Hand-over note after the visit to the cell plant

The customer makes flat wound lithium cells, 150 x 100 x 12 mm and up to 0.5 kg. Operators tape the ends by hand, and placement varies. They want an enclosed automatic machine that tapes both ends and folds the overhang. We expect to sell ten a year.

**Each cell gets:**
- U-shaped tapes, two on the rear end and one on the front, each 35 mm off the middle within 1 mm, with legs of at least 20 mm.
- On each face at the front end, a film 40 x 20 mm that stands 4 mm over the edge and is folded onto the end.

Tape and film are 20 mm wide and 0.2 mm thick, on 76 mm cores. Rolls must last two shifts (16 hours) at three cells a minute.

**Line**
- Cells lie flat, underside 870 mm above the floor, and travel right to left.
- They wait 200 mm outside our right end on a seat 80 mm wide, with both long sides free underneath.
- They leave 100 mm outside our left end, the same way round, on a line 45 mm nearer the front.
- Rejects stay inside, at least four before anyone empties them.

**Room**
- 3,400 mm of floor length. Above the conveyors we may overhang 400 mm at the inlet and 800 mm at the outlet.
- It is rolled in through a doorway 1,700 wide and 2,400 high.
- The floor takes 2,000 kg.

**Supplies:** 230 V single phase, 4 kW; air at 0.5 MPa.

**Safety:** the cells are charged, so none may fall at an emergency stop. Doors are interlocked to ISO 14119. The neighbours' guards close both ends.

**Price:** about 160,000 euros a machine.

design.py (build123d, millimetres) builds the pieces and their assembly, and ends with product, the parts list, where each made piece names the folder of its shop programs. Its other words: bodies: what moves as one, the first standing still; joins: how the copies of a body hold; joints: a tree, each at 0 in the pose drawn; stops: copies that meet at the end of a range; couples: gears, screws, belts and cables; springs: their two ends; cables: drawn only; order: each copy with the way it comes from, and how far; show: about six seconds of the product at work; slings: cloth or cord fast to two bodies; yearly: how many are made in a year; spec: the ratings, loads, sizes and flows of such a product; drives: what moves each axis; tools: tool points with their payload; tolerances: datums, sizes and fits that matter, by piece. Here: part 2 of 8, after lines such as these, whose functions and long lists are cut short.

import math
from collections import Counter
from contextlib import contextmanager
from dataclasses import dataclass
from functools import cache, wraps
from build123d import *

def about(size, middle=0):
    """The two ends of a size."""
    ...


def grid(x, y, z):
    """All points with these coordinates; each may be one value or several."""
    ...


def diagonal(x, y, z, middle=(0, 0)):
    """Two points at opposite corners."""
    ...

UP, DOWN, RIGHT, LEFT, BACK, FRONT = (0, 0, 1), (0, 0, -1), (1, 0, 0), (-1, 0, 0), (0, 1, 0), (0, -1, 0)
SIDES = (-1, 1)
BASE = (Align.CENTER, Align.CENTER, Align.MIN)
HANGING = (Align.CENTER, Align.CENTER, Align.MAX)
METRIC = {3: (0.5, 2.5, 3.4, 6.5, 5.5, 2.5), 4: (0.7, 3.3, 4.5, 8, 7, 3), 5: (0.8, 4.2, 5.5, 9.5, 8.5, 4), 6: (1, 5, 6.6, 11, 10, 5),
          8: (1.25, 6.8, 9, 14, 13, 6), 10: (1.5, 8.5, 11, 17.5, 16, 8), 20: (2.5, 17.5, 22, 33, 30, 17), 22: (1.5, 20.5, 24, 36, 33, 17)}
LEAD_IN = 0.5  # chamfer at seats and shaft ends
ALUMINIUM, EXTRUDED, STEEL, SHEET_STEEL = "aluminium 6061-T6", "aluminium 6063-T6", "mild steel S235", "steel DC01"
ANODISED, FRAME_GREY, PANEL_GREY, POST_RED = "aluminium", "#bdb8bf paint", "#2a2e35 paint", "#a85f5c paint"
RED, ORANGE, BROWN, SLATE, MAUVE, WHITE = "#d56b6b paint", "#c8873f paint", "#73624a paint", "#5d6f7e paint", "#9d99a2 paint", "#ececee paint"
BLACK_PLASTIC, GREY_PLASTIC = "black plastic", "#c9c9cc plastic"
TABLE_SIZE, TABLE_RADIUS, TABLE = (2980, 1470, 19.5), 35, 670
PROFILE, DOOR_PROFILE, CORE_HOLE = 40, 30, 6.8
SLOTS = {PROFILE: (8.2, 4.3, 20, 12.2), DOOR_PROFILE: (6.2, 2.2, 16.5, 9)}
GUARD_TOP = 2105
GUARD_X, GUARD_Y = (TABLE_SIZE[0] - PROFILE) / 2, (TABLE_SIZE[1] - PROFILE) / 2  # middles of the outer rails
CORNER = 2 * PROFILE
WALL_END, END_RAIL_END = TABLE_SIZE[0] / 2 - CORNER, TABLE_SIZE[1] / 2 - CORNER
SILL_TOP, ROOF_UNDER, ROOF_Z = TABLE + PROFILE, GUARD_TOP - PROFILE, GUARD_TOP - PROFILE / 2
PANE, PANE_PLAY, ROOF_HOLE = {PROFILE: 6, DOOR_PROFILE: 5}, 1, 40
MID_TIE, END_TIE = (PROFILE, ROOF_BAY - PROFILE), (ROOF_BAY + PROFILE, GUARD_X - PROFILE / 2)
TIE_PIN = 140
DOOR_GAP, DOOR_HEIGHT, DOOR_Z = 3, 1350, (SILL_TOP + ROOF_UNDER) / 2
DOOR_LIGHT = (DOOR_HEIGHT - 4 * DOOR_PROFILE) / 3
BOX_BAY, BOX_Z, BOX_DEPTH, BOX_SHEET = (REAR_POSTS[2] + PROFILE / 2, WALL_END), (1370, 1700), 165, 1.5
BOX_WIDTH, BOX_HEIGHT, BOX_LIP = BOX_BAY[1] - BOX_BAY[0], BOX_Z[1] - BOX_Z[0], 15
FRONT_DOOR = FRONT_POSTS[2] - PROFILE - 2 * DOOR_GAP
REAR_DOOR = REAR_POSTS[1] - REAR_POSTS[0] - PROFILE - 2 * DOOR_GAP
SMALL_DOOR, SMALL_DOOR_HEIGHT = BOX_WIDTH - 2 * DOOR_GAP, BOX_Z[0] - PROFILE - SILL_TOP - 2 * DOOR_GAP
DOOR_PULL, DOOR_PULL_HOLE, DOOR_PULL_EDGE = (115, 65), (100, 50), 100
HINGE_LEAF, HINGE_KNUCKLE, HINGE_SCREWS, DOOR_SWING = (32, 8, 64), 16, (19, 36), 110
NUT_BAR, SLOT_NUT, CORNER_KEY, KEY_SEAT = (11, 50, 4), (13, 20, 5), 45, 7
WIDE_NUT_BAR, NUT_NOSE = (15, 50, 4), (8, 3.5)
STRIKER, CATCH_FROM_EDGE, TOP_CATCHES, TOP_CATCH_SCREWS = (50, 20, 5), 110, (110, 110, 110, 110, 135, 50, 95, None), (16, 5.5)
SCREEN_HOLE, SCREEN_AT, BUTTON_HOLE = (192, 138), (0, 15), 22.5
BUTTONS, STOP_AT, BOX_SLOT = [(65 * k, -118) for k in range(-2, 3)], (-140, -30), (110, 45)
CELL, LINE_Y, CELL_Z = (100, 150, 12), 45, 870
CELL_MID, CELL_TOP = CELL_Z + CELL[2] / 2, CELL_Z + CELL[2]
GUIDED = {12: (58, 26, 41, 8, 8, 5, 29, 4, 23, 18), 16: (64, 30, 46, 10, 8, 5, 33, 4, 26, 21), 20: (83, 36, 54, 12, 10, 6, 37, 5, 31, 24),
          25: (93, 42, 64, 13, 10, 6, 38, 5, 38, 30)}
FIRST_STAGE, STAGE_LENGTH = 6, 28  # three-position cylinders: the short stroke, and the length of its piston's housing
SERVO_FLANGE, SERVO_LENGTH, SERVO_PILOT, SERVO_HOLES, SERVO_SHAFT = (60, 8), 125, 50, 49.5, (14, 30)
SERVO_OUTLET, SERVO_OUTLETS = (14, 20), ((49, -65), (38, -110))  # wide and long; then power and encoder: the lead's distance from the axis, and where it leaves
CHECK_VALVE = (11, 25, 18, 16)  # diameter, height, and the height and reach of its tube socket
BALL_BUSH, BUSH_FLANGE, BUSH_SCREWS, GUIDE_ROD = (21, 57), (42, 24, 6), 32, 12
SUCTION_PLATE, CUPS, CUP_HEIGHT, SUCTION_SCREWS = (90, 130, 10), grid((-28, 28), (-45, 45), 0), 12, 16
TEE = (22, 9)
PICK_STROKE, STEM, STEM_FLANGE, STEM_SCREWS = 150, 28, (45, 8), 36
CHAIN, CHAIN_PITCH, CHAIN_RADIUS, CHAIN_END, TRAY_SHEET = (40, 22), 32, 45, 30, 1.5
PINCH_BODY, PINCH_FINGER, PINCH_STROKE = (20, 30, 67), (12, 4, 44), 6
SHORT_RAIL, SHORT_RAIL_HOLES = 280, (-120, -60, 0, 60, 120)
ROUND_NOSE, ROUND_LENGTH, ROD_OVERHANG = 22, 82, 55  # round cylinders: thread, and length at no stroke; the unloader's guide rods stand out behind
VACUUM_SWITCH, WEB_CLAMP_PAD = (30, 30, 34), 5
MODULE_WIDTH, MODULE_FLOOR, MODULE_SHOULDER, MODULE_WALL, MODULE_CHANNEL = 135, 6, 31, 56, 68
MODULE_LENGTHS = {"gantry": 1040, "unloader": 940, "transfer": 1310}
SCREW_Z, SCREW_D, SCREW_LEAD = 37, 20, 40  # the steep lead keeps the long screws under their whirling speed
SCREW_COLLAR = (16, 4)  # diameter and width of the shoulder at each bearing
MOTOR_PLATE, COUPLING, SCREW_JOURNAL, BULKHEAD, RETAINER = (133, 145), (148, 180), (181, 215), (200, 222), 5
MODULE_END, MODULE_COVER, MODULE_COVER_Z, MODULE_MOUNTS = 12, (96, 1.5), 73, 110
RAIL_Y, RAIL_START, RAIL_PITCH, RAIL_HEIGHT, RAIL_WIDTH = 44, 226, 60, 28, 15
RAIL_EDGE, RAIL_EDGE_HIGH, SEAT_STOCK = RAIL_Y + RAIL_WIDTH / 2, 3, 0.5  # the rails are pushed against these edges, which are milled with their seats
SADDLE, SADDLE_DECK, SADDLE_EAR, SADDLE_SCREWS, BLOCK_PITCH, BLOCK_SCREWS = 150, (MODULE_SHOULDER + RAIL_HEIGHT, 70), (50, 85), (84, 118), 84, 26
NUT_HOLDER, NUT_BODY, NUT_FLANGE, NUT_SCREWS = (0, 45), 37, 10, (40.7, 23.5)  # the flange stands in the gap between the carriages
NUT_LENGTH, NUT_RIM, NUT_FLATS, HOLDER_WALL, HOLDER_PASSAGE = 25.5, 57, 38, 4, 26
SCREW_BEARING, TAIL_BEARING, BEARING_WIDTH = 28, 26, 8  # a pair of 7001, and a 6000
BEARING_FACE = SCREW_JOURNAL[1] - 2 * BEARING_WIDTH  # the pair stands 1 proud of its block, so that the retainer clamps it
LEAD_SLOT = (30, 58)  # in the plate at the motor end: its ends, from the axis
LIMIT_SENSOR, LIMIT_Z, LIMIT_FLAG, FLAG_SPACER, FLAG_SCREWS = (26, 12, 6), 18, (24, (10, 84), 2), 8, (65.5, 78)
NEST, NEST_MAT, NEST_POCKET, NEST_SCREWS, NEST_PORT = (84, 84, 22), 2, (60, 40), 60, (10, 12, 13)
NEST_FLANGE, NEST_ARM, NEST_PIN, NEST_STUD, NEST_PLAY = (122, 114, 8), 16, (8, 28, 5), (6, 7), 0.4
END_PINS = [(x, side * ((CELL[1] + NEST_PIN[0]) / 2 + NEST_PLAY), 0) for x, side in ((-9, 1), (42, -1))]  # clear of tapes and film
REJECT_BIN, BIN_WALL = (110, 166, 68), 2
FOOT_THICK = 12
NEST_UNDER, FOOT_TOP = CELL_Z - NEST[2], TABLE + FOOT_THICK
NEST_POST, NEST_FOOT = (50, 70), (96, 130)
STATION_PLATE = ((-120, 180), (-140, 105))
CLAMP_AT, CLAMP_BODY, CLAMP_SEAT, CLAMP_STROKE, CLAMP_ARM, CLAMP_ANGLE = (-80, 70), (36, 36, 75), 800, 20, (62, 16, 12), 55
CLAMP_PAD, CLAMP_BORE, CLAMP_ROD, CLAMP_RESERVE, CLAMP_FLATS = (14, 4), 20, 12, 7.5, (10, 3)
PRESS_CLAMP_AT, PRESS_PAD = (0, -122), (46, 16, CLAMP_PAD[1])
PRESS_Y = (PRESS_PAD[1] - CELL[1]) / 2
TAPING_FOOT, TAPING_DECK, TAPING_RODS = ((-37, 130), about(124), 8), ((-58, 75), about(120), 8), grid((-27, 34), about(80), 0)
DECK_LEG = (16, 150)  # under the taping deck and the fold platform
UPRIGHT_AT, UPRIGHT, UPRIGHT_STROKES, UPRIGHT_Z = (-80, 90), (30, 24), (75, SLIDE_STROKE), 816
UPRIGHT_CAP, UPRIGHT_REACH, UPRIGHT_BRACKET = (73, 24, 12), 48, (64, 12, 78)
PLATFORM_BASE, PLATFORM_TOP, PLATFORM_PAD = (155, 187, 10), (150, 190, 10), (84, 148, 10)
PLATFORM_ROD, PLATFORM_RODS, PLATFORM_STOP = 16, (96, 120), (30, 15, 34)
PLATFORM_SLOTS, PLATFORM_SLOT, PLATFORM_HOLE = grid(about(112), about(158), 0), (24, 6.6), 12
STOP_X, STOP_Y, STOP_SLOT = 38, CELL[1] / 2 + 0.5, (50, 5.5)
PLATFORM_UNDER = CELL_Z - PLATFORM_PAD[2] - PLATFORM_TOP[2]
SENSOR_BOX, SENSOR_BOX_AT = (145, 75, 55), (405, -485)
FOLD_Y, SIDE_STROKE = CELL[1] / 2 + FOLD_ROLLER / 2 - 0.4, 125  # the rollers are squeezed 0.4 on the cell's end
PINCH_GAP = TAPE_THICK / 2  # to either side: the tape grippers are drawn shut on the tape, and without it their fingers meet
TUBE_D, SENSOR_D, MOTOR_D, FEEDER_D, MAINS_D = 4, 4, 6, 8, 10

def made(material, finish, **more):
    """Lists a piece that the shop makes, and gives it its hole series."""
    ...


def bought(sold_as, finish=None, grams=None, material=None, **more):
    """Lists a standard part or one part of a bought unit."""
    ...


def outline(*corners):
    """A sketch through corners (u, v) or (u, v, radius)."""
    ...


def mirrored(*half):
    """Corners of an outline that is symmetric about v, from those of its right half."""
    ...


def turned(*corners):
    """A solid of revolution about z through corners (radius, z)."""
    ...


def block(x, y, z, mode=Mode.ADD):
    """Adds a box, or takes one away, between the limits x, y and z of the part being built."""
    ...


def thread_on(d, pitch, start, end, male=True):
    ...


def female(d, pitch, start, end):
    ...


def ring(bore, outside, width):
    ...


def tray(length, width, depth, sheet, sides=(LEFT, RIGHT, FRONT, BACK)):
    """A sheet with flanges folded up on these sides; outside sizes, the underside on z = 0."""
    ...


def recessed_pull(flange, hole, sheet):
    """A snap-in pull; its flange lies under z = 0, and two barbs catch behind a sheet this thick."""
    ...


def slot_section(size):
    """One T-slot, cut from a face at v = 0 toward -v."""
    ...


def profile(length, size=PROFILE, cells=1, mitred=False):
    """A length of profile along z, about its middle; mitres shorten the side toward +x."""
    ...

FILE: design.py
@made(EXTRUDED, ANODISED)
def make_corner_post():
    near, far = PROFILE / 2, CORNER - PROFILE / 2
    slots = [Pos(far, 0) * Rot(0, 0, 180), Pos(0, far) * Rot(0, 0, 90), Pos(CORNER, near) * Rot(0, 0, -90), Pos(near, CORNER), Pos(far, PROFILE), Pos(PROFILE, far) * Rot(0, 0, -90)]
    with BuildPart() as post:
        with BuildSketch():
            add(outline((0, 0, TABLE_RADIUS), (CORNER, 0, 2), (CORNER, PROFILE, 2), (PROFILE, PROFILE), (PROFILE, CORNER, 2), (0, CORNER, 2)))
            add(outline((3, 3, TABLE_RADIUS - 3), (46, 3, 2), (46, 30), (30, 46), (3, 46, 2)), mode=Mode.SUBTRACT)
            with Locations(*slots):
                add(slot_section(PROFILE), mode=Mode.SUBTRACT)
            with Locations((far, near), (near, far)):
                Circle(CORE_HOLE / 2, mode=Mode.SUBTRACT)
        extrude(amount=GUARD_TOP - TABLE)
    return post.part


@made(EXTRUDED, ANODISED)
def make_front_sill():
    return profile(2 * WALL_END)


@made(EXTRUDED, ANODISED)
def make_rear_sill():
    return profile(2 * WALL_END)


@made(EXTRUDED, ANODISED)
def make_front_roof_rail():
    return profile(2 * WALL_END)


@made(EXTRUDED, ANODISED)
def make_rear_roof_rail():
    return profile(2 * WALL_END)


@made(EXTRUDED, ANODISED)
def make_guard_post():
    return profile(ROOF_UNDER - SILL_TOP)


@made(EXTRUDED, ANODISED)
def make_box_post():
    return profile(ROOF_UNDER - SILL_TOP)


@made(EXTRUDED, ANODISED)
def make_box_corner_post():
    return make_corner_post.__wrapped__()


@made(EXTRUDED, ANODISED)
def make_box_rail():
    return profile(BOX_WIDTH)


@made(EXTRUDED, ANODISED)
def make_roof_end_rail():
    return profile(2 * END_RAIL_END)


@made(EXTRUDED, ANODISED)
def make_roof_cross_member():
    return profile(2 * GUARD_Y - PROFILE, cells=2)


@made(EXTRUDED, ANODISED)
def make_roof_middle_tie():
    return profile(MID_TIE[1] - MID_TIE[0])


@made(EXTRUDED, ANODISED)
def make_roof_end_tie():
    return profile(END_TIE[1] - END_TIE[0])


@bought("knurled press-in butt connector 6.8 x 140, for slotted profile", "zinc steel", 40, "steel")
def make_tie_connector():
    with BuildPart() as pin:
        Cylinder(CORE_HOLE / 2, TIE_PIN)
        chamfer(pin.edges().filter_by(GeomType.CIRCLE), LEAD_IN)
    return pin.part


def pane(width, height, size=DOOR_PROFILE, pull=False):
    """A clear sheet for an opening of this size; it stands in the slots of the profiles all round.
    A bead of soft silicone along one edge keeps it from rattling, and the other edges are free to grow;
    the bead is listed as glue and isn't drawn"""
    edge = SLOTS[size][3] - PANE_PLAY
    with BuildPart() as sheet:
        with BuildSketch():
            RectangleRounded(width + 2 * edge, height + 2 * edge, 3)
            if pull:
                with Locations((width / 2 + DOOR_PROFILE - DOOR_PULL_EDGE, 0)):
                    RectangleRounded(DOOR_PULL_HOLE[1], DOOR_PULL_HOLE[0], 4, mode=Mode.SUBTRACT)
        extrude(amount=PANE[size] / 2, both=True)
    return sheet.part


@made("PC", "clear")
def make_roof_middle_pane():
    return pane(MID_TIE[1] - MID_TIE[0], GUARD_Y - PROFILE, PROFILE)


@made("PC", "clear")
def make_roof_corner_pane():
    x, y, edge, leg = (END_TIE[1] - END_TIE[0]) / 2, (GUARD_Y - PROFILE) / 2, SLOTS[PROFILE][3] - PANE_PLAY, PROFILE + 5
    with BuildPart() as sheet:
        with BuildSketch():
            add(outline((-x - edge, -y - edge, 3), (x + edge, -y - edge, 3), (x + edge, y - leg), (x - 1, y - leg, 4), (x - 1, y - 1), (x - leg, y - 1, 4), (x - leg, y + edge), (-x - edge, y + edge, 3)))
            with Locations((x - 55, y - 55)):
                Circle(ROOF_HOLE / 2, mode=Mode.SUBTRACT)
        extrude(amount=PANE[PROFILE] / 2, both=True)
    return sheet.part


@made("PC", "clear")
def make_box_pane():
    return pane(BOX_WIDTH, ROOF_UNDER - BOX_Z[1] - PROFILE, PROFILE)


@made(EXTRUDED, ANODISED)
def make_door_stile():
    return profile(DOOR_HEIGHT, DOOR_PROFILE, mitred=True)


@made(EXTRUDED, ANODISED)
def make_small_door_stile():
    return profile(SMALL_DOOR_HEIGHT, DOOR_PROFILE, mitred=True)


@made(EXTRUDED, ANODISED)
def make_front_door_rail():
    return profile(FRONT_DOOR, DOOR_PROFILE, mitred=True)


@made(EXTRUDED, ANODISED)
def make_rear_door_rail():
    return profile(REAR_DOOR, DOOR_PROFILE, mitred=True)


@made(EXTRUDED, ANODISED)
def make_small_door_rail():
    return profile(SMALL_DOOR, DOOR_PROFILE, mitred=True)


@made(EXTRUDED, ANODISED)
def make_front_door_mid_rail():
    return profile(FRONT_DOOR - 2 * DOOR_PROFILE, DOOR_PROFILE)


@made(EXTRUDED, ANODISED)
def make_rear_door_mid_rail():
    return profile(REAR_DOOR - 2 * DOOR_PROFILE, DOOR_PROFILE)


@made("PC", "clear")
def make_front_door_pane():
    return pane(FRONT_DOOR - 2 * DOOR_PROFILE, DOOR_LIGHT)


@made("PC", "clear")
def make_front_door_pull_pane():
    return pane(FRONT_DOOR - 2 * DOOR_PROFILE, DOOR_LIGHT, pull=True)


@made("PC", "clear")
def make_rear_door_pane():
    return pane(REAR_DOOR - 2 * DOOR_PROFILE, DOOR_LIGHT)


@made("PC", "clear")
def make_rear_door_pull_pane():
    return pane(REAR_DOOR - 2 * DOOR_PROFILE, DOOR_LIGHT, pull=True)


@made("PC", "clear")
def make_small_door_pane():
    return pane(SMALL_DOOR - 2 * DOOR_PROFILE, SMALL_DOOR_HEIGHT - 2 * DOOR_PROFILE, pull=True)


@bought("knurled press-in mitre connector 7, for profile 30", "zinc steel", 24, "zinc")
def make_corner_key():
    with BuildPart() as key:
        with Locations((0, 0, -KEY_SEAT)):
            Cylinder(KEY_SEAT / 2 + 0.015, CORNER_KEY + KEY_SEAT, align=BASE)
        mitre = Plane((0, 0, 0), z_dir=(-1, 0, 1))
        split(bisect_by=mitre)
        mirror(about=mitre)
    return key.part


@bought("recessed snap-in pull 115 x 65", "#4a4a4e plastic", 38, "ABS")
def make_door_pull():
    return recessed_pull(DOOR_PULL, DOOR_PULL_HOLE, PANE[DOOR_PROFILE])


HINGE = "die-cast hinge 64 x 64 for slotted profile, stop at 110 deg"


@bought(HINGE, "#1c2a33 paint", 75, "zinc")
def make_hinge_post_leaf():
    wide, thick, high = HINGE_LEAF
    with BuildPart() as leaf:
        block((-wide, 0), (0, thick), about(high))
        fillet(leaf.edges().filter_by(Axis.Y).group_by(Axis.X)[0], 5)
        Cylinder(HINGE_KNUCKLE / 2 + 0.3, high / 2, mode=Mode.SUBTRACT)
        with Locations(*grid(0, 0, about(0.75 * high))):
            Cylinder(HINGE_KNUCKLE / 2 - 0.2, high / 4)
        Cylinder(3, high)
        for end in SIDES:  # the lugs that stop the door
            with BuildSketch(Plane.XY.offset(end * high / 2)):
                with Locations(Rot(0, 0, -DOOR_SWING)):
                    add(outline((-5, -5), (5, -5), (14, 3), (14, thick - 0.02), (6, thick - 0.02), (-5, 5)))
            extrude(amount=end * 4)
    return leaf.part


@bought(HINGE, "#1c2a33 paint", 70, "zinc")
def make_hinge_door_leaf():
    wide, thick, high = HINGE_LEAF
    with BuildPart() as leaf:
        block((0, wide), (0, thick), about(high))
        fillet(leaf.edges().filter_by(Axis.Y).group_by(Axis.X)[-1], 5)
        Cylinder(HINGE_KNUCKLE / 2 - 0.2, high)
        Box(2 * wide + 2, 2 * wide, high - 0.4, mode=Mode.INTERSECT)
        with Locations(*grid(0, 0, about(0.75 * high))):
            Cylinder(HINGE_KNUCKLE / 2 + 0.1, high / 4 + 0.1, mode=Mode.SUBTRACT)
        Hole(3.04)
    return leaf.part


@bought("T-slot nut bar 50, two threads M5", "zinc steel", 15, "steel", threads=[female(5, 0.8, (0, y, 0), (0, y, -NUT_BAR[2])) for y in about(HINGE_SCREWS[1])])
def make_slot_nut_bar():
    with BuildPart() as nut:
        Box(*NUT_BAR, align=HANGING)
        with Locations(*grid(0, about(HINGE_SCREWS[1]), 0)):
            Hole(2.5)
    return nut.part


@bought("T-slot nut bar 50 with centring nose, slot 8, two threads M5", "zinc steel", 32, "steel",
        threads=[female(5, 0.8, (0, y, NUT_NOSE[1]), (0, y, -WIDE_NUT_BAR[2])) for y in about(HINGE_SCREWS[1])])
def make_wide_nut_bar():
    with BuildPart() as nut:
        Box(*WIDE_NUT_BAR, align=HANGING)
        Box(NUT_NOSE[0], WIDE_NUT_BAR[1], NUT_NOSE[1], align=BASE)
        with Locations(*grid(0, about(HINGE_SCREWS[1]), NUT_NOSE[1])):
            Hole(2.5)
    return nut.part


@bought("T-slot nut for profile, slot 8, M6, steel", "zinc steel", 8, "steel", threads=[female(6, 1, (0, 0, 0), (0, 0, -SLOT_NUT[2]))])
def make_slot_nut():
    with BuildPart() as nut:
        Box(*SLOT_NUT, align=HANGING)
        Hole(3)
    return nut.part


@bought("magnetic door catch with coded safety switch, two channels, 24 V", GREY_PLASTIC, 70, "PBT")
def make_door_switch():
    with BuildPart() as switch:
        block(about(50), (PROFILE + 2, PROFILE + 26), (0, 6))
        block(about(20), (PROFILE + 2, PROFILE + 26), (6, 68))
        block(about(20), (DOOR_PROFILE + STRIKER[2], PROFILE + 2), (47, 68))
    return switch.part


@bought("magnetic door catch for slotted profile, 40 N", GREY_PLASTIC, 35, "ferrite magnet in PBT")
def make_door_catch():
    """Hangs from a roof rail's inner face; z runs from the rail's underside."""
    with BuildPart() as catch:
        block(about(28), (PROFILE, PROFILE + 7), (-8, 12))
        block(about(24), (DOOR_PROFILE + STRIKER[2], PROFILE + 12), (-30, -4))
        fillet(catch.edges().filter_by(Axis.Y).group_by(Axis.Z)[0], 6)
    return catch.part


@bought("striker plate with coded magnet, for door switch or catch", "zinc steel", 30, "steel")
def make_door_striker():
    with BuildPart() as striker:
        with BuildSketch():
            RectangleRounded(*STRIKER[:2], 3)
        extrude(amount=STRIKER[2])
    return striker.part


@made(SHEET_STEEL, PANEL_GREY)
def make_operator_box():
    with BuildPart() as box:
        add(tray(BOX_WIDTH, BOX_HEIGHT, BOX_DEPTH - BOX_SHEET, BOX_SHEET, (FRONT, BACK)))
        with Locations(SCREEN_AT):
            Box(*SCREEN_HOLE, BOX_SHEET, align=BASE, mode=Mode.SUBTRACT)
        with Locations(*BUTTONS, STOP_AT):
            Hole(BUTTON_HOLE / 2)
        with BuildSketch(Plane.XZ.offset(BOX_HEIGHT / 2)):
            with Locations((0, BOX_DEPTH - 50)):
                SlotOverall(*BOX_SLOT)
        extrude(amount=-BOX_SHEET, mode=Mode.SUBTRACT)
    return box.part


@bought("rubber edge trim for 1.5 sheet, cut to length", "black rubber", 8, "rubber")
def make_slot_trim():
    length, wide = BOX_SLOT
    with BuildPart() as trim:
        with BuildSketch():
            SlotOverall(length + 6, wide + 6)
            SlotOverall(length - 2, wide - 2, mode=Mode.SUBTRACT)
        extrude(amount=BOX_SHEET / 2 + 1, both=True)
        with BuildSketch():
            SlotOverall(length + 8, wide + 8)
            SlotOverall(length, wide, mode=Mode.SUBTRACT)
        extrude(amount=BOX_SHEET / 2, both=True, mode=Mode.SUBTRACT)
    return trim.part


@made(SHEET_STEEL, PANEL_GREY)
def make_operator_box_side():
    high, deep = BOX_HEIGHT / 2 - BOX_SHEET, BOX_DEPTH - BOX_SHEET
    with BuildPart() as side:
        extrude(outline((BOX_SHEET, -high, BOX_SHEET), (deep, -high), (deep, high), (BOX_SHEET, high, BOX_SHEET)), amount=BOX_SHEET / 2, both=True)
    return side.part


@made(SHEET_STEEL, PANEL_GREY)
def make_operator_box_rim():
    with BuildPart() as rim:
        with BuildSketch():
            Rectangle(BOX_WIDTH, BOX_HEIGHT)
            Rectangle(BOX_WIDTH - 2 * BOX_LIP, BOX_HEIGHT - 2 * BOX_LIP, mode=Mode.SUBTRACT)
        extrude(amount=BOX_SHEET)
    return rim.part


# ---------------------------------------------------------------- bought units that several stations share
@bought("wound lithium cell 150 x 100 x 12", "#cfe6ee plastic", 380, "aluminium", prop=True)
def make_cell():
    with BuildPart() as cell:
        with BuildSketch(Plane.XZ):
            with Locations((0, CELL[2] / 2)):
                RectangleRounded(CELL[0], CELL[2], 3)
        extrude(amount=CELL[1] / 2, both=True)
    return cell.part


def guided_name(bore, stroke, staged=False):
    stops = f"three positions (0, {FIRST_STAGE} and {stroke}), three switches" if staged else "two switches"
    return f"guided air cylinder {bore} x {stroke}, ball bushes, {stops} and flow controls"


def guided_body(bore, stroke, staged=False):
    """z is the way that it pushes, from the face of the plate when drawn in."""
    wide, thick, pitch, rod, plate, gap, length = GUIDED[bore][:7]
    front, rear = -plate - gap, -plate - gap - length - stroke
    with BuildPart() as body:
        block(about(wide), about(thick), (rear - STAGE_LENGTH * staged, front))
        chamfer(body.edges().filter_by(Axis.Z), 1.5)
        for x, y, _ in grid((-4.5, 4.5), about(thick), 0):  # grooves for the switches
            block(about(3, x), about(5, y), (rear - STAGE_LENGTH * staged, front), Mode.SUBTRACT)
        with Locations(*grid(about(pitch), 0, 0)):
            Hole(rod / 2 + 0.05, STAGE_LENGTH - rear)
        with Locations((0, 0, rear + 6)):
            Cylinder(bore / 2, stroke + 8, align=BASE, mode=Mode.SUBTRACT)
            Cylinder(bore / 4 + 0.05, -rear, align=BASE, mode=Mode.SUBTRACT)
    return body.part


def guided_plate(bore, stroke, overhang=0):
    wide, thick, pitch, rod, plate, gap, length = GUIDED[bore][:7]
    reach = plate + gap + length + stroke
    with BuildPart() as head:
        block(about(wide - 2), about(thick - 2), (-plate, 0))
        with Locations(*grid(about(pitch), 0, 0)):
            Cylinder(rod / 2, reach + overhang, align=HANGING)
        Cylinder(bore / 4, reach - 6, align=HANGING)
        with Locations((0, 0, 6 - reach)):
            Cylinder(bore / 2 - 0.05, 8, align=BASE)
    return head.part


@bought(guided_name(12, 30), "#8c8f96 paint", 190, "aluminium")
def make_light_cylinder_body():
    return guided_body(12, 30)


@bought(guided_name(12, 30), "bright steel", 110, "steel")
def make_light_cylinder_plate():
    return guided_plate(12, 30)


@bought(guided_name(12, 10), "#8c8f96 paint", 140, "aluminium")
def make_film_clamp_cylinder_body():
    return guided_body(12, 10)


@bought(guided_name(12, 10), "bright steel", 100, "steel")
def make_film_clamp_cylinder_plate():
    return guided_plate(12, 10)


@bought(guided_name(12, SIDE_STROKE), "#8c8f96 paint", 420, "aluminium")
def make_side_fold_cylinder_body():
    return guided_body(12, SIDE_STROKE)


@bought(guided_name(12, SIDE_STROKE), "bright steel", 200, "steel")
def make_side_fold_cylinder_plate():
    return guided_plate(12, SIDE_STROKE)


@bought(guided_name(25, 20), "#8c8f96 paint", 560, "aluminium")
def make_approach_cylinder_body():
    return guided_body(25, 20)


@bought(guided_name(25, 20), "bright steel", 390, "steel")
def make_approach_cylinder_plate():
    return guided_plate(25, 20)


@bought(guided_name(16, 30, True), "#8c8f96 paint", 380, "aluminium")
def make_lower_press_cylinder_body():
    return guided_body(16, 30, True)


@bought(guided_name(16, 30, True), "bright steel", 180, "steel")
def make_lower_press_cylinder_plate():
    return guided_plate(16, 30)


@bought(guided_name(16, 40, True), "#8c8f96 paint", 420, "aluminium")
def make_press_cylinder_body():
    return guided_body(16, 40, True)


@bought(guided_name(16, 40, True), "bright steel", 200, "steel")
def make_press_cylinder_plate():
    return guided_plate(16, 40)


@bought(guided_name(20, 75, True), "#4b4e56 paint", 900, "aluminium")
def make_applicator_cylinder_body():
    return guided_body(20, 75, True)


@bought(guided_name(20, 75, True), "bright steel", 420, "steel")
def make_applicator_cylinder_plate():
    return guided_plate(20, 75)


@bought(guided_name(16, 40), "#8c8f96 paint", 300, "aluminium")
def make_slide_cylinder_body():
    return guided_body(16, 40)


@bought(guided_name(16, 40), "bright steel", 200, "steel")
def make_slide_cylinder_plate():
    return guided_plate(16, 40)


@bought(guided_name(20, 75), "#4b4e56 paint", 700, "aluminium")
def make_lift_cylinder_body():
    return guided_body(20, 75)


@bought(guided_name(20, 75), "bright steel", 420, "steel")
def make_lift_cylinder_plate():
    return guided_plate(20, 75)


@bought(guided_name(20, PICK_STROKE), "#8c8f96 paint", 1150, "aluminium")
def make_pick_cylinder_body():
    return guided_body(20, PICK_STROKE)


@bought(guided_name(20, PICK_STROKE), "bright steel", 600, "steel")
def make_pick_cylinder_plate():
    return guided_plate(20, PICK_STROKE, ROD_OVERHANG)


GUIDED_PARTS = {(12, 10): (make_film_clamp_cylinder_body, make_film_clamp_cylinder_plate), (12, 30): (make_light_cylinder_body, make_light_cylinder_plate),
                (12, SIDE_STROKE): (make_side_fold_cylinder_body, make_side_fold_cylinder_plate), (16, 40): (make_slide_cylinder_body, make_slide_cylinder_plate),
                (16, 30, FIRST_STAGE): (make_lower_press_cylinder_body, make_lower_press_cylinder_plate), (16, 40, FIRST_STAGE): (make_press_cylinder_body, make_press_cylinder_plate),
                (20, 75): (make_lift_cylinder_body, make_lift_cylinder_plate), (20, 75, FIRST_STAGE): (make_applicator_cylinder_body, make_applicator_cylinder_plate),
                (20, PICK_STROKE): (make_pick_cylinder_body, make_pick_cylinder_plate), (25, 20): (make_approach_cylinder_body, make_approach_cylinder_plate)}
SERVO = "AC servo motor 400 W, 1.27 N m, 3000 rpm, 60 flange, 17-bit absolute encoder"

@bought(SERVO, "#4a554c paint", 1150, "aluminium and steel")
def make_servo_motor():
    with BuildPart() as motor:
        with BuildSketch():
            RectangleRounded(SERVO_FLANGE[0], SERVO_FLANGE[0], 4)
        extrude(amount=-SERVO_FLANGE[1])
        with BuildSketch():
            RegularPolygon(29, 8, major_radius=False, rotation=22.5)
        extrude(amount=30 - SERVO_LENGTH)
        Cylinder(28, SERVO_LENGTH, align=HANGING)  # the encoder's cover
        for reach, z in SERVO_OUTLETS:  # the leads leave backward along its side, and have keyed plugs at the drive
            block((-reach - 5, -20), (0, SERVO_OUTLET[0]), (z, z + SERVO_OUTLET[1]))
        Cylinder(SERVO_PILOT / 2 - 0.01, 3, align=BASE)
        with Locations((0, 0, 3)):
            Hole(SERVO_SHAFT[0] / 2 + 0.1, 100)
        with Locations((0, 0, -55)):
            Cylinder(16.3, 61, mode=Mode.SUBTRACT)
    return motor.part


@bought(SERVO, "bright steel", 350, "steel")
def make_servo_rotor():
    return turned((0, -95), (SERVO_SHAFT[0] / 2, -95), (SERVO_SHAFT[0] / 2, -85), (16, -85), (16, -25), (SERVO_SHAFT[0] / 2, -25),
                  (SERVO_SHAFT[0] / 2, SERVO_SHAFT[1] - LEAD_IN), (SERVO_SHAFT[0] / 2 - LEAD_IN, SERVO_SHAFT[1]), (0, SERVO_SHAFT[1]))


SCREW_BEARINGS = "angular contact ball bearing 7001, 12 x 28 x 8, 30 deg, sealed, one of a back-to-back pair with light preload, 5.4 kN"


@bought(SCREW_BEARINGS, "ground steel", 8, "bearing steel")
def make_screw_bearing_inner():
    return ring(12, 17.1, BEARING_WIDTH)


@bought(SCREW_BEARINGS, "ground steel", 13, "bearing steel")
def make_screw_bearing_outer():
    return ring(17.3, SCREW_BEARING, BEARING_WIDTH)


def tail_race(play=0):
    """The inner ring's outside with its track."""
    (near, far), land, track = about(3 - 2 * play, BEARING_WIDTH / 2), 7.55 + play, 7 + play
    return (land, 0), (land, near), (track, near), (track, far), (land, far), (land, BEARING_WIDTH)


@bought("BEARING 6000")
def make_tail_bearing_inner():
    return turned((5, 0), *tail_race(), (5, BEARING_WIDTH))


@bought("BEARING 6000")
def make_tail_bearing_outer():
    return turned((TAIL_BEARING / 2, 0), *tail_race(0.05), (TAIL_BEARING / 2, BEARING_WIDTH))


def flanged_bush(bore, size, flange):
    with BuildPart() as bush:
        with BuildSketch():
            SlotOverall(*flange[:2])
        extrude(amount=flange[2])
        Cylinder(size[0] / 2 - 0.01, size[1] - flange[2], align=HANGING)
        Hole(bore / 2 + 0.02)
    return bush.part


@bought("linear ball bush 12 x 21 x 57, long, oval flange, 657 N", "ground steel", 105, "bearing steel")
def make_ball_bush():
    return flanged_bush(GUIDE_ROD, BALL_BUSH, BUSH_FLANGE)


def round_name(stroke):
    return f"round air cylinder 20 x {stroke}, inside thread M4, magnetic piston, two switches"


NOSE_THREAD = [thread_on(ROUND_NOSE, 1.5, (0, 0, 0), (0, 0, 20))]


def round_body(stroke):
    """z is the way that it pushes, from the shoulder behind its threaded nose."""
    rear = -stroke - ROUND_LENGTH
    return turned((4.05, 20), (4.05, -22), (10, -22), (10, -stroke - 34), (0, -stroke - 34), (0, rear), (11, rear), (11, rear + 22), (13.5, rear + 22), (13.5, rear + 38),
                  (10.7, rear + 38), (10.7, -16), (13.5, -16), (13.5, 0), (ROUND_NOSE / 2, 0), (ROUND_NOSE / 2, 20))


def round_rod(stroke, end):
    piston = -stroke - 34
    return turned((0, piston), (9.95, piston), (9.95, piston + 12), (4, piston + 12), (4, end), (0, end))


@bought("vacuum switch with display, 4 mm tube port, 24 V, with lead", "#8c8f96 plastic", 45, "PBT")
def make_vacuum_switch():
    return flat_plate(VACUUM_SWITCH, 2)


@bought("pilot-operated check valve M5, 4 mm tube, with flow control and manual release, 10 bar", "nickel", 22, "brass", threads=[thread_on(5, 0.8, (0, 0, 0), (0, 0, -4))])
def make_check_valve():
    """In the port that raises a lift. It opens only while the other port has air, so the lift stays where it is when the air is dumped."""
    d, high, socket, reach = CHECK_VALVE
    with BuildPart() as valve:
        add(turned((0, -4), (2.5, -4), (2.5, 0), (d / 2, 0), (d / 2, high, 1), (0, high)))
        with Locations(facing((0, 0, socket), RIGHT)):
            Cylinder(4.5, reach, align=BASE)
            Cylinder(2.1, reach, align=BASE, mode=Mode.SUBTRACT)
        with Locations((0, 0, socket)):
            Cylinder(1, socket + 4, align=HANGING, mode=Mode.SUBTRACT)
    return valve.part


@bought("round push-in tube fitting M5, 4 mm, with hexagon socket, 10 bar", "nickel", 3, "brass", threads=[thread_on(5, 0.8, (0, 0, 0), (0, 0, -4))])
def make_air_fitting():
    return turned((1, -4), (2.5, -4), (2.5, 0), (4, 0), (4, 12), (3.2, 12), (3.2, 14), (2.05, 14), (2.05, 2), (1, 2))


@bought("push-in pneumatic branch tee M5, swivelling, 4 mm tube, 10 bar", "nickel", 6, "brass", threads=[thread_on(5, 0.8, (0, 0, 0), (0, 0, -4))])
def make_tee_fitting():
    with BuildPart() as tee:
        add(turned((0, -4), (2.5, -4), (2.5, 0), (3.5, 0), (3.5, TEE[1]), (0, TEE[1])))
        with Locations(facing((0, 0, TEE[1]), RIGHT)):
            Cylinder(4.2, TEE[0])
            Cylinder(2.1, TEE[0], mode=Mode.SUBTRACT)
        with Locations((0, 0, TEE[1])):
            Cylinder(1, TEE[1] + 4, align=HANGING, mode=Mode.SUBTRACT)
    return tee.part


@bought("blanking plug for a 4 mm push-in fitting", "white plastic", 0.5, "PBT")
def make_tee_plug():
    return turned((0, -8), (2.12, -8), (2.12, 0), (3, 0), (3, 6), (0, 6))


@bought("vacuum suction cup 20 mm, bellows, 4 mm stroke, nitrile, M5 male, 11 N", "black rubber", 4, "nitrile rubber and steel", threads=[thread_on(5, 0.8, (0, 0, 0), (0, 0, 4.5))])
def make_suction_cup():
    lip = -CUP_HEIGHT
    return turned((1.1, 4.5), (1.1, lip + 2.2), (9, lip), (10, lip), (10, lip + 1), (6, lip + 3.5), (10, lip + 6), (4.2, lip + 8.5), (4.2, 0), (2.5, 0), (2.5, 4.5))


@made(ALUMINIUM, ANODISED)
def make_suction_plate():
    with BuildPart() as plate:
        with BuildSketch():
            RectangleRounded(*SUCTION_PLATE[:2], 8)
        extrude(amount=-SUCTION_PLATE[2])
    return plate.part


def stem(length):
    """The shaft between a lift and its suction plate, with a flange under z = 0."""
    return turned((0, 0), (0, -length), (STEM / 2 - LEAD_IN, -length), (STEM / 2, LEAD_IN - length), (STEM / 2, -STEM_FLANGE[1]), (STEM_FLANGE[0] / 2, -STEM_FLANGE[1]), (STEM_FLANGE[0] / 2, 0))


PINCH = "parallel gripper with air cylinder 10 x 6, one moving finger, serrated non-stick fingers that close fully, 30 N"


@bought(PINCH, "#a9abb1 paint", 110, "aluminium")
def make_tape_gripper_body():
    with BuildPart() as body:
        Box(*PINCH_BODY, align=HANGING)
        half, back = PINCH_FINGER[0] / 2, PINCH_GAP + PINCH_FINGER[1]  # the fixed finger's slopes lead the tape's end in
        extrude(outline(*mirrored((half - 3, PINCH_GAP), (half, back - 1), (half, back))), amount=PINCH_FINGER[2])
        block(about(PINCH_FINGER[0] + 0.1), (PINCH_GAP + 1, -PINCH_GAP - PINCH_FINGER[1] - PINCH_STROKE), (-10, 0), Mode.SUBTRACT)
    return body.part


@bought(PINCH, "bright steel", 20, "steel")
def make_tape_gripper_finger():
    with BuildPart() as finger:
        block(about(PINCH_FINGER[0]), (-PINCH_GAP, -PINCH_GAP - PINCH_FINGER[1]), (-9.95, PINCH_FINGER[2]))
    return finger.part


def cable_chain(fixed_run, moving_run):
    """A cable chain: its bend about the origin on the side -x, its fixed run below and its moving run above."""
    wide, high = CHAIN
    outer = CHAIN_RADIUS + high / 2
    runs = ((-1, fixed_run), (1, moving_run))
    with BuildSketch() as band:
        Circle(outer)
        Circle(outer - high, mode=Mode.SUBTRACT)
        Rectangle(outer, 2 * outer, align=(Align.MAX, Align.CENTER), mode=Mode.INTERSECT)
        for side, run in runs:
            with Locations((run / 2, side * CHAIN_RADIUS)):
                Rectangle(run, high)
    links = [Pos(x, 0, side * CHAIN_RADIUS) for side, run in runs for x in range(CHAIN_PITCH // 2, int(run) - CHAIN_END - 8, CHAIN_PITCH)]
    with BuildPart() as chain:
        for side in SIDES:
            with BuildSketch(Plane.XZ.offset(side * wide / 2)):
                add(band.sketch)
            extrude(amount=-side * 3)
        with Locations(*[link * Pos(0, 0, side * (high / 2 - 1)) for link in links for side in SIDES]):
            Box(10, wide - 2, 2)
        block((fixed_run - CHAIN_END, fixed_run), about(wide), (-outer, 4 - outer))
    return chain.part


CABLE_CHAIN = "cable chain 40 x 22, bend radius 45, cut to length, with steel end brackets and tie combs"


@bought(CABLE_CHAIN, "zinc steel", 30, "steel")
def make_chain_end_bracket():
    with BuildPart() as bracket:
        Box(CHAIN_END, CHAIN[0] - 6, 4, align=HANGING)
    return bracket.part


# ---------------------------------------------------------------- screw module
def module_section(stock=0):
    """stock: what the extrusion leaves on the rails' seats and edges."""
    half, channel, seat, ledge = MODULE_WIDTH / 2, MODULE_CHANNEL / 2, MODULE_SHOULDER + stock, MODULE_SHOULDER + RAIL_EDGE_HIGH
    with BuildSketch() as section:
        add(outline(*mirrored((half, 0, 1), (half, MODULE_WALL, 1), (half - 4, MODULE_WALL, 1), (half - 4, ledge, 1), (RAIL_EDGE - stock, ledge), (RAIL_EDGE - stock, seat),
                              (channel, seat), (channel, MODULE_FLOOR, 2))))
        with Locations(*grid(about(MODULE_WIDTH), (8, 28), 0), *grid(about(80), 0, 0)):  # grooves along the sides and the underside
            RectangleRounded(5, 4, 0.8, mode=Mode.SUBTRACT)
    return section.sketch


def module_base(length):
    with BuildPart() as base:
        with BuildSketch(Plane.YZ):
            add(module_section())
        extrude(amount=length)
    return base.part


def module_cover(length):
    with BuildPart() as cover:
        with BuildSketch():
            with Locations((length / 2, 0)):
                RectangleRounded(length + 2 * MODULE_END, MODULE_COVER[0], 3)
        extrude(amount=MODULE_COVER[1])
    return cover.part


def rail_section(play=0):
    wide, waist = RAIL_WIDTH / 2 + play, 5.5 + play
    return outline(*mirrored((wide, -play), (wide, 6.8), (waist, 8.7), (waist, 10.2), (wide, 12), (wide, 15 + play)))


def rail_holes(length):
    """Evenly about the rail's middle."""
    count, middle = (length - RAIL_START - 24) // RAIL_PITCH, (RAIL_START + length - 4) / 2
    return [middle + (k - count / 2) * RAIL_PITCH for k in range(count + 1)]


def guide_rail(length):
    with BuildPart() as rail:
        with BuildSketch(Plane.YZ.offset(RAIL_START)):
            add(rail_section())
        extrude(amount=length - RAIL_START - 4)
        with Locations(*grid(rail_holes(length), 0, 15)):
            CounterBoreHole(2.25, 3.75, 5.3)
    return rail.part


def ball_screw(length):
    """Along z, at the module's own measure: drive end, journal with its thread, ball track between its collars, tail journal."""
    (start, shoulder), (collar, wide), tail = SCREW_JOURNAL, SCREW_COLLAR, length + 2
    return turned((0, start - 17), (4.5, start - 17), (5, start - 16.5), (5, start), (6, start), (6, shoulder),
                  (collar / 2, shoulder), (collar / 2, shoulder + wide), (SCREW_D / 2, shoulder + wide), (SCREW_D / 2, tail - wide), (collar / 2, tail - wide), (collar / 2, tail),
                  (5, tail), (5, length + 10), (4.8, length + 10), (4.8, length + 11.1), (5, length + 11.1), (5, length + 11.7), (4.7, length + MODULE_END), (0, length + MODULE_END))


RAIL_SET, SCREW_SET = "profile rail and carriages 15, standard, cut to length, 11.4 kN", "ball screw and nut 20 x 40, cut to length, 5.4 kN"
JOURNAL_THREAD = [thread_on(12, 1, (0, 0, SCREW_JOURNAL[0]), (0, 0, BEARING_FACE + 1))]


@made(EXTRUDED, ANODISED)
def make_gantry_module_base():
    return module_base(MODULE_LENGTHS["gantry"])


@made(EXTRUDED, ANODISED)
def make_unloader_module_base():
    return module_base(MODULE_LENGTHS["unloader"])


@made(EXTRUDED, ANODISED)
def make_transfer_module_base():
    return module_base(MODULE_LENGTHS["transfer"])


@made(ALUMINIUM, ANODISED)
def make_gantry_module_cover():
    return module_cover(MODULE_LENGTHS["gantry"])


@made(ALUMINIUM, ANODISED)
def make_unloader_module_cover():
    return module_cover(MODULE_LENGTHS["unloader"])


@made(ALUMINIUM, ANODISED)
def make_transfer_module_cover():
    return module_cover(MODULE_LENGTHS["transfer"])


@bought(RAIL_SET, "ground steel", 1180, "bearing steel")
def make_gantry_rail():
    return guide_rail(MODULE_LENGTHS["gantry"])


@bought(RAIL_SET, "ground steel", 1030, "bearing steel")
def make_unloader_rail():
    return guide_rail(MODULE_LENGTHS["unloader"])


@bought(RAIL_SET, "ground steel", 1560, "bearing steel")
def make_transfer_rail():
    return guide_rail(MODULE_LENGTHS["transfer"])


@bought(RAIL_SET, "ground steel", 180, "bearing steel")
def make_rail_carriage():
    with BuildPart() as carriage:
        block(about(39.4), about(34), (4.3, RAIL_HEIGHT))
        block(about(61.4), about(33), (4.3, RAIL_HEIGHT - 1.2))  # end caps with their wipers
        with BuildSketch(Plane.YZ):
            add(rail_section(0.08))
        extrude(amount=31, both=True, mode=Mode.SUBTRACT)
    return carriage.part


@bought(RAIL_SET, "ground steel", 400, "bearing steel")
def make_short_rail():
    """About its middle."""
    with BuildPart() as rail:
        with BuildSketch(Plane.YZ):
            add(rail_section())
        extrude(amount=SHORT_RAIL / 2, both=True)
        with Locations(*grid(SHORT_RAIL_HOLES, 0, RAIL_WIDTH)):
            CounterBoreHole(2.25, 3.75, 5.3)
    return rail.part


@bought(SCREW_SET, "bright steel", 1980, "bearing steel", threads=JOURNAL_THREAD)
def make_gantry_ball_screw():
    return ball_screw(MODULE_LENGTHS["gantry"])


@bought(SCREW_SET, "bright steel", 1750, "bearing steel", threads=JOURNAL_THREAD)
def make_unloader_ball_screw():
    return ball_screw(MODULE_LENGTHS["unloader"])


@bought(SCREW_SET, "bright steel", 2610, "bearing steel", threads=JOURNAL_THREAD)
def make_transfer_ball_screw():
    return ball_screw(MODULE_LENGTHS["transfer"])


@bought(SCREW_SET, "grey steel", 250, "bearing steel")
def make_ball_nut():
    with BuildPart() as nut:
        with BuildSketch():
            Circle(NUT_RIM / 2)
            Rectangle(NUT_RIM, NUT_FLATS, mode=Mode.INTERSECT)
        extrude(amount=-NUT_FLANGE)
        Cylinder(NUT_BODY / 2 - 0.02, NUT_LENGTH, align=BASE)
        Hole(SCREW_D / 2 + 0.2)
    return nut.part


MODULE_PARTS = {"gantry": (make_gantry_module_base, make_gantry_rail, make_gantry_ball_screw, make_gantry_module_cover),
                "unloader": (make_unloader_module_base, make_unloader_rail, make_unloader_ball_screw, make_unloader_module_cover),
                "transfer": (make_transfer_module_base, make_transfer_rail, make_transfer_ball_screw, make_transfer_module_cover)}


@bought("bearing lock nut M12 x 1, with set screw", "blackened steel", 9, "steel", threads=[female(12, 1, (0, 0, 0), (0, 0, -10))])
def make_bearing_lock_nut():
    with BuildPart() as nut:
        with BuildSketch(Plane.XY.offset(-6)):
            RegularPolygon(8.5, 6, major_radius=False)
        extrude(amount=-4)
        Cylinder(8.4, 6, align=HANGING)
        Hole(6)
    return nut.part


@bought("disc coupling with clamp hubs, 14 to 10, 5 N m", "aluminium", 45, "aluminium")
def make_coupling():
    length = COUPLING[1] - COUPLING[0]
    return turned((7, 0), (15, 0), (15, 13), (12, 13), (12, length - 13), (15, length - 13), (15, length), (5, length), (5, length / 2), (7, length / 2))


@bought("urethane buffer 10 x 10, stud M4", "#d9a441 rubber", 4, "rubber", threads=[thread_on(4, 0.7, (0, 0, 0), (0, 0, -6))])
def make_buffer():
    return turned((0, -6), (2, -6), (2, 0), (5, 0), (5, 10, 2), (0, 10))


def bulkhead_section():
    """A wall across the module, about the screw's axis; its wings lie on the rails' seats, and their edges centre it."""
    seat, wing = MODULE_SHOULDER - SCREW_Z, RAIL_EDGE - 0.03
    return outline(*mirrored((29, -30), (29, seat, 4.5), (wing, seat), (wing, seat + 14), (29, seat + 14, 4.5), (29, MODULE_COVER_Z - SCREW_Z - 1)))


def lead_in(piece, radius, pick=max):
    """Chamfers the upper mouth of the bore of this radius, or the lower one."""
    mouths = [edge for edge in piece.edges().filter_by(GeomType.CIRCLE) if abs(edge.radius - radius) < 1e-3]
    chamfer(pick(mouths, key=lambda edge: edge.arc_center.Z), LEAD_IN)


@made(ALUMINIUM, ANODISED)
def make_motor_plate():
    with BuildPart() as plate:
        extrude(bulkhead_section(), amount=MOTOR_PLATE[0] - MOTOR_PLATE[1])
        Hole(SERVO_PILOT / 2)
        lead_in(plate, SERVO_PILOT / 2)
    return plate.part


@made(ALUMINIUM, ANODISED)
def make_bearing_block():
    with BuildPart() as housing:
        extrude(bulkhead_section(), amount=BULKHEAD[0] - BULKHEAD[1])
        CounterBoreHole(12, SCREW_BEARING / 2, SCREW_JOURNAL[1] - BULKHEAD[0])
        lead_in(housing, SCREW_BEARING / 2)
    return housing.part


@made(STEEL, "zinc steel")
def make_bearing_retainer():
    with BuildPart() as retainer:
        with BuildSketch():
            RectangleRounded(44, 44, 6)
            Circle(12, mode=Mode.SUBTRACT)
        extrude(amount=RETAINER)
    return retainer.part


def end_plate_section():
    half, top = MODULE_WIDTH / 2, MODULE_COVER_Z - SCREW_Z
    return outline(*mirrored((half, -SCREW_Z), (half, MODULE_WALL - SCREW_Z), (MODULE_COVER[0] / 2, top)))


@made(ALUMINIUM, "#55575c paint")
def make_module_end_plate():
    """Slides over the tail bearing, whose outer ring floats in it so that the screw can grow."""
    with BuildPart() as plate:
        extrude(end_plate_section(), amount=MODULE_END)
        Hole(TAIL_BEARING / 2)
        lead_in(plate, TAIL_BEARING / 2, min)
    return plate.part


def lead_slot(grow=0):
    (start, end), wide = LEAD_SLOT, SERVO_OUTLET[0]
    with BuildSketch() as slot:
        with Locations(((start + end) / 2, wide / 2)):
            RectangleRounded(end - start + 2 * grow, wide + 2 * grow, 5 + grow)
    return slot.sketch


@made(ALUMINIUM, "#55575c paint")
def make_module_lead_plate():
    """Closes the motor end; the motor's leads and their plugs pass its slot"""
    with BuildPart() as plate:
        extrude(end_plate_section(), amount=MODULE_END)
        extrude(lead_slot(), amount=MODULE_END, mode=Mode.SUBTRACT)
    return plate.part


@bought("circlip DIN 471, 10 x 1", "blackened steel", 0.4, "spring steel", flexible=True)
def make_tail_circlip():
    with BuildPart() as clip:
        add(ring(9.6, 13.6, 1))
        block((0, 8), about(1.5), (0, 1), Mode.SUBTRACT)
    return clip.part


@bought("slit rubber cable entry insert for a 28 x 14 slot, two 6 mm leads", "black rubber", 6, "rubber")
def make_lead_grommet():
    with BuildPart() as insert:
        extrude(lead_slot(0.2), amount=MODULE_END)
        with Locations(*[(reach, SERVO_OUTLET[0] / 2, MODULE_END) for reach, _ in SERVO_OUTLETS]):
            Hole(MOTOR_D / 2 + 0.1)
    return insert.part


@made(STEEL, "zinc steel")
def make_limit_flag():
    """Hangs from the saddle's side, and passes the limit sensors with a gap of 2."""
    wide, (low, high), thick = LIMIT_FLAG
    return flat_plate((wide, high - low, thick), 3)


@bought("spacer sleeve 4.5 x 8 x 8", "zinc steel", 2, "steel")
def make_flag_spacer():
    return ring(4.5, 8, FLAG_SPACER)


@made(ALUMINIUM, ANODISED)
def make_saddle():
    half, (under, deck), (ear, top) = MODULE_WIDTH / 2, SADDLE_DECK, SADDLE_EAR
    with BuildPart() as saddle:
        with BuildSketch(Plane.YZ):
            add(outline(*mirrored((half, 0), (half, top - under), (ear, top - under), (ear, deck - under))))
        extrude(amount=SADDLE / 2, both=True)
    return saddle.part


@made(ALUMINIUM, ANODISED)
def make_nut_holder():
    """The nut's seat ends short of the saddle's screws."""
    with BuildPart() as holder:
        block(about(52), (-NUT_BODY / 2 - HOLDER_WALL, SADDLE_DECK[0] - SCREW_Z), (NUT_HOLDER[0] - NUT_HOLDER[1], 0))
        CounterBoreHole(HOLDER_PASSAGE / 2, NUT_BODY / 2, NUT_LENGTH + 1)
        lead_in(holder, NUT_BODY / 2)
    return holder.part


# ---------------------------------------------------------------- nests and stands
def flat_plate(size, radius=5):
    with BuildPart() as plate:
        with BuildSketch():
            RectangleRounded(*size[:2], radius)
        extrude(amount=size[2])
    return plate.part


def plate_between(x, y, thick, radius=5):
    """A plate with round corners, between the limits x and y."""
    with BuildPart() as plate:
        block(x, y, (0, thick))
        fillet(plate.edges().filter_by(Axis.Z), radius)
    return plate.part


def slotted(blank, spots, slot, angle=0):
    """A plate on z = 0 with adjusting slots (length, width) through it."""
    with BuildPart() as plate:
        add(blank)
        with BuildSketch():
            with Locations(*spots):
                SlotOverall(*slot, rotation=angle)
        extrude(amount=blank.bounding_box().max.Z, mode=Mode.SUBTRACT)
    return plate.part


def coil(outside, wire, fitted, free):
    return ring(outside - 2 * wire, outside, fitted)


def bar(*size):
    with BuildPart() as piece:
        Box(*size, align=BASE)
    return piece.part


def rod(d, length):
    with BuildPart() as piece:
        Cylinder(d / 2, length, align=BASE)
        chamfer(piece.edges().filter_by(GeomType.CIRCLE), LEAD_IN)
    return piece.part


def nest_block(end_pins):
    """A seat on an H-shaped flange, which carries the pins and leaves room for the forks and the film pads."""
    (x, y), inner, thick = (size / 2 for size in NEST_FLANGE[:2]), NEST_FLANGE[0] / 2 - NEST_ARM, NEST_FLANGE[2]
    web, half = NEST[1] / 2 + 2, NEST_ARM / 2
    rear = [(x, y, 5), (inner, y, 5), (inner, web, 5), (-inner, web, 5), (-inner, y, 5), (-x, y, 5)]
    front = [(-u, -v, r) for u, v, r in rear]
    if end_pins:
        (u, v, _), (front_u, front_v, _) = end_pins
        rear[3:3] = [(u + half, web, 5), (u + half, v + half, 5), (u - half, v + half, 5), (u - half, web, 5)]
        front[3:] = [(front_u - half, -web, 5), (front_u - half, front_v - half, 5), (x, front_v - half, 5)]
    with BuildPart() as nest:
        extrude(outline(*rear, *front), amount=thick)
        with BuildSketch():
            RectangleRounded(*NEST[:2], 6)
        extrude(amount=NEST[2] - NEST_MAT)
    return nest.part


@made(ALUMINIUM, ANODISED)
def make_nest():
    return nest_block(END_PINS)


@made(ALUMINIUM, ANODISED)
def make_shuttle_nest():
    """Without end pins, so that the folders reach both ends of the cell."""
    return nest_block(())


@made("rubber", "black rubber")
def make_nest_mat():
    """Grips and insulates the cell; its window is the vacuum pocket."""
    with BuildPart() as mat:
        with BuildSketch():
            RectangleRounded(*NEST[:2], 6)
            RectangleRounded(*NEST_POCKET, 7, mode=Mode.SUBTRACT)
            with Locations(*grid(0, about(NEST_SCREWS), 0)):
                Circle(5, mode=Mode.SUBTRACT)
        extrude(amount=NEST_MAT)
    return mat.part


@bought("locating pin 8 x 28, tapered and polished, with flats and an M6 stud with nylon patch", "stainless steel", 12, "stainless steel",
        threads=[thread_on(NEST_STUD[0], METRIC[NEST_STUD[0]][0], (0, 0, 0), (0, 0, -NEST_STUD[1]))])
def make_nest_pin():
    (d, length, taper), (stud, deep) = NEST_PIN, NEST_STUD
    with BuildPart() as pin:
        add(turned((0, -deep), (stud / 2, -deep), (stud / 2, 0), (d / 2, 0), (d / 2, length - taper), (d / 2 - 2, length), (0, length)))
        with Locations(*grid(about(2 * d - 1), 0, 2)):
            Box(d, d, 6, align=BASE, mode=Mode.SUBTRACT)
    return pin.part


@bought("antistatic bin 166 x 110 x 68 with a loose foam floor", "#b03a32 plastic", 150, "PP")
def make_reject_bin():
    """Takes five cells; the controller counts them and calls the operator. The foam isn't drawn"""
    wide, deep, high = REJECT_BIN
    with BuildPart() as bin_box:
        add(flat_plate(REJECT_BIN, 6))
        with BuildSketch(Plane.XY.offset(high)):
            RectangleRounded(wide - 2 * BIN_WALL, deep - 2 * BIN_WALL, 6 - BIN_WALL)
        extrude(amount=BIN_WALL - high, mode=Mode.SUBTRACT)
    return bin_box.part


@made(ALUMINIUM, ANODISED)
def make_nest_post():
    return bar(*NEST_POST, NEST_UNDER - FOOT_TOP)


@made(ALUMINIUM, ANODISED)
def make_nest_foot():
    return flat_plate((*NEST_FOOT, FOOT_THICK), 8)


@made(ALUMINIUM, RED)
def make_station_plate():
    return plate_between(*STATION_PLATE, FOOT_THICK, 6)


@made(ALUMINIUM, RED)
def make_taping_foot():
    return plate_between(*TAPING_FOOT)


@made(ALUMINIUM, ANODISED)
def make_deck_leg():
    return rod(*DECK_LEG)


@made(ALUMINIUM, RED)
def make_taping_deck():
    return plate_between(*TAPING_DECK, 8)


@made(ALUMINIUM, ANODISED)
def make_upright_bracket():
    """Joins the clamp's two slides."""
    return bar(*UPRIGHT_BRACKET)


UPRIGHT_TOP = CELL_TOP + CLAMP_PAD[1] + CLAMP_STROKE


@made(ALUMINIUM, ANODISED)
def make_clamp_upright():
    (wide, thick), foot, high = UPRIGHT, GUIDED[16][0] / 2 - 1, UPRIGHT_TOP - UPRIGHT_Z
    with BuildPart() as upright:
        with BuildSketch(Plane.XZ):
            add(outline(*mirrored((foot, 0), (foot, 10), (wide / 2, 10, 3.5), (wide / 2, high))))
        extrude(amount=thick / 2, both=True)
    return upright.part


@made(ALUMINIUM, RED)
def make_upright_cap():
    """Reaches over the cell, and carries the pad that holds it down."""
    length, wide, thick = UPRIGHT_CAP
    return plate_between((-UPRIGHT[0] / 2, length - UPRIGHT[0] / 2), about(wide), thick)


@made(ALUMINIUM, ANODISED)
def make_clamp_pillar():
    return bar(*CLAMP_BODY[:2], CLAMP_SEAT - FOOT_TOP)


SWING_CLAMP = "swing clamp air cylinder 20, 90 deg in 7.5, then 20 straight, two switches"
CLAMP_ROD_TOP = CELL_TOP + CLAMP_PAD[1] + CLAMP_STROKE - CLAMP_SEAT


@bought(SWING_CLAMP, "#8c8f96 paint", 210, "aluminium")
def make_swing_clamp_body():
    with BuildPart() as body:
        Box(*CLAMP_BODY, align=BASE)
        chamfer(body.edges().filter_by(Axis.Z), 2)
        with Locations((0, 0, 25 - CLAMP_RESERVE)):
            Cylinder(CLAMP_BORE / 2, CLAMP_RESERVE + CLAMP_STROKE + 8, align=BASE, mode=Mode.SUBTRACT)
            Cylinder(CLAMP_ROD / 2 + 0.05, CLAMP_BODY[2], align=BASE, mode=Mode.SUBTRACT)
    return body.part


@bought(SWING_CLAMP, "chrome", 60, "steel")
def make_swing_clamp_rod():
    piston, skirt, (flats, deep) = 25 + CLAMP_STROKE, CLAMP_BORE / 2 - 0.05, CLAMP_FLATS
    with BuildPart() as shaft:
        add(turned((0, piston), (skirt, piston), (skirt, piston + 8), (CLAMP_ROD / 2, piston + 8), (CLAMP_ROD / 2, CLAMP_ROD_TOP + deep), (0, CLAMP_ROD_TOP + deep)))
        with Locations(*grid(about(2 * flats), 0, CLAMP_ROD_TOP - 0.5)):
            Box(flats, CLAMP_ROD, deep + 1, align=BASE, mode=Mode.SUBTRACT)
    return shaft.part


@made(ALUMINIUM, RED)
def make_clamp_arm():
    length, wide, thick = CLAMP_ARM
    with BuildPart() as arm:
        with BuildSketch():
            SlotCenterPoint((length / 2 - 4, 0), (length, 0), wide)
        extrude(amount=thick)
        Box(CLAMP_FLATS[0] + 0.2, wide, CLAMP_FLATS[1], align=BASE, mode=Mode.SUBTRACT)  # takes the rod's flats
    return arm.part


@bought("rubber pad 14 x 4, stud M4", "black rubber", 3, "rubber", threads=[thread_on(4, 0.7, (0, 0, 0), (0, 0, 6))])
def make_clamp_pad():
    return turned((0, -CLAMP_PAD[1]), (CLAMP_PAD[0] / 2, -CLAMP_PAD[1]), (CLAMP_PAD[0] / 2, 0), (2, 0), (2, 6), (0, 6))


@made(ALUMINIUM, RED)
def make_press_arm():
    """Its cross piece carries the pad that presses the whole film."""
    (_, wide, thick), reach = CLAMP_ARM, PRESS_Y - PRESS_CLAMP_AT[1]
    near, far = about(PRESS_PAD[1], reach)
    with BuildPart() as arm:
        with BuildSketch():
            with Locations(Rot(0, 0, -90)):
                add(outline(*mirrored((wide / 2, -12, 3), (wide / 2, near, 5), (PRESS_PAD[0] / 2, near, 2), (PRESS_PAD[0] / 2, far, 2))))
        extrude(amount=thick)
        Box(CLAMP_FLATS[0] + 0.2, wide, CLAMP_FLATS[1], align=BASE, mode=Mode.SUBTRACT)
    return arm.part


@made(ALUMINIUM, ANODISED)
def make_press_bolster():
    return bar(*PRESS_PAD[:2], CELL_Z - PRESS_PAD[2] - FOOT_TOP)


@made("rubber", "black rubber")
def make_press_pad():
    return flat_plate(PRESS_PAD, 2)


@made(ALUMINIUM, "#d9e4f7 paint")
def make_platform_base():
    return slotted(flat_plate(PLATFORM_BASE), PLATFORM_SLOTS, PLATFORM_SLOT)


@made(ALUMINIUM, ANODISED)
def make_platform_rod():
    return rod(PLATFORM_ROD, PLATFORM_UNDER - TABLE - PLATFORM_BASE[2])


@made(ALUMINIUM, RED)
def make_platform_top():
    """The stops are set along its slots."""
    return slotted(flat_plate(PLATFORM_TOP, 20), diagonal(-STOP_X, STOP_Y + PLATFORM_STOP[1] / 2, 0), STOP_SLOT)


@made(ALUMINIUM, RED)
def make_platform_pad():
    with BuildPart() as pad:
        add(flat_plate(PLATFORM_PAD))
        Hole(PLATFORM_HOLE / 2)
    return pad.part


@made(ALUMINIUM, ANODISED)
def make_platform_stop():
    wide, thick, high = PLATFORM_STOP
    with BuildPart() as stop:
        with BuildSketch(Plane.YZ):  # the slope leads the cell's end down
            add(outline((0, 0), (thick, 0), (thick, high), (5, high), (0, high - 14)))
        extrude(amount=wide / 2, both=True)
    return stop.part


@bought("sensor distribution box, eight M12 ports, 24 V", "#55585e plastic", 420, "PBT")
def make_sensor_box():
    with BuildPart() as box:
        Box(*SENSOR_BOX, align=BASE)
        Box(SENSOR_BOX[0] + 28, SENSOR_BOX[1], 4, align=BASE)
        with Locations((0, 0, SENSOR_BOX[2])):
            with GridLocations(34, 34, 4, 2):
                Hole(8, 10)
    return box.part


# ---------------------------------------------------------------- shuttle and fold station
RODLESS = "rodless air cylinder 25 x 700, 104 wide, on twin guides under a cover strip, with shock absorbers and two switches"
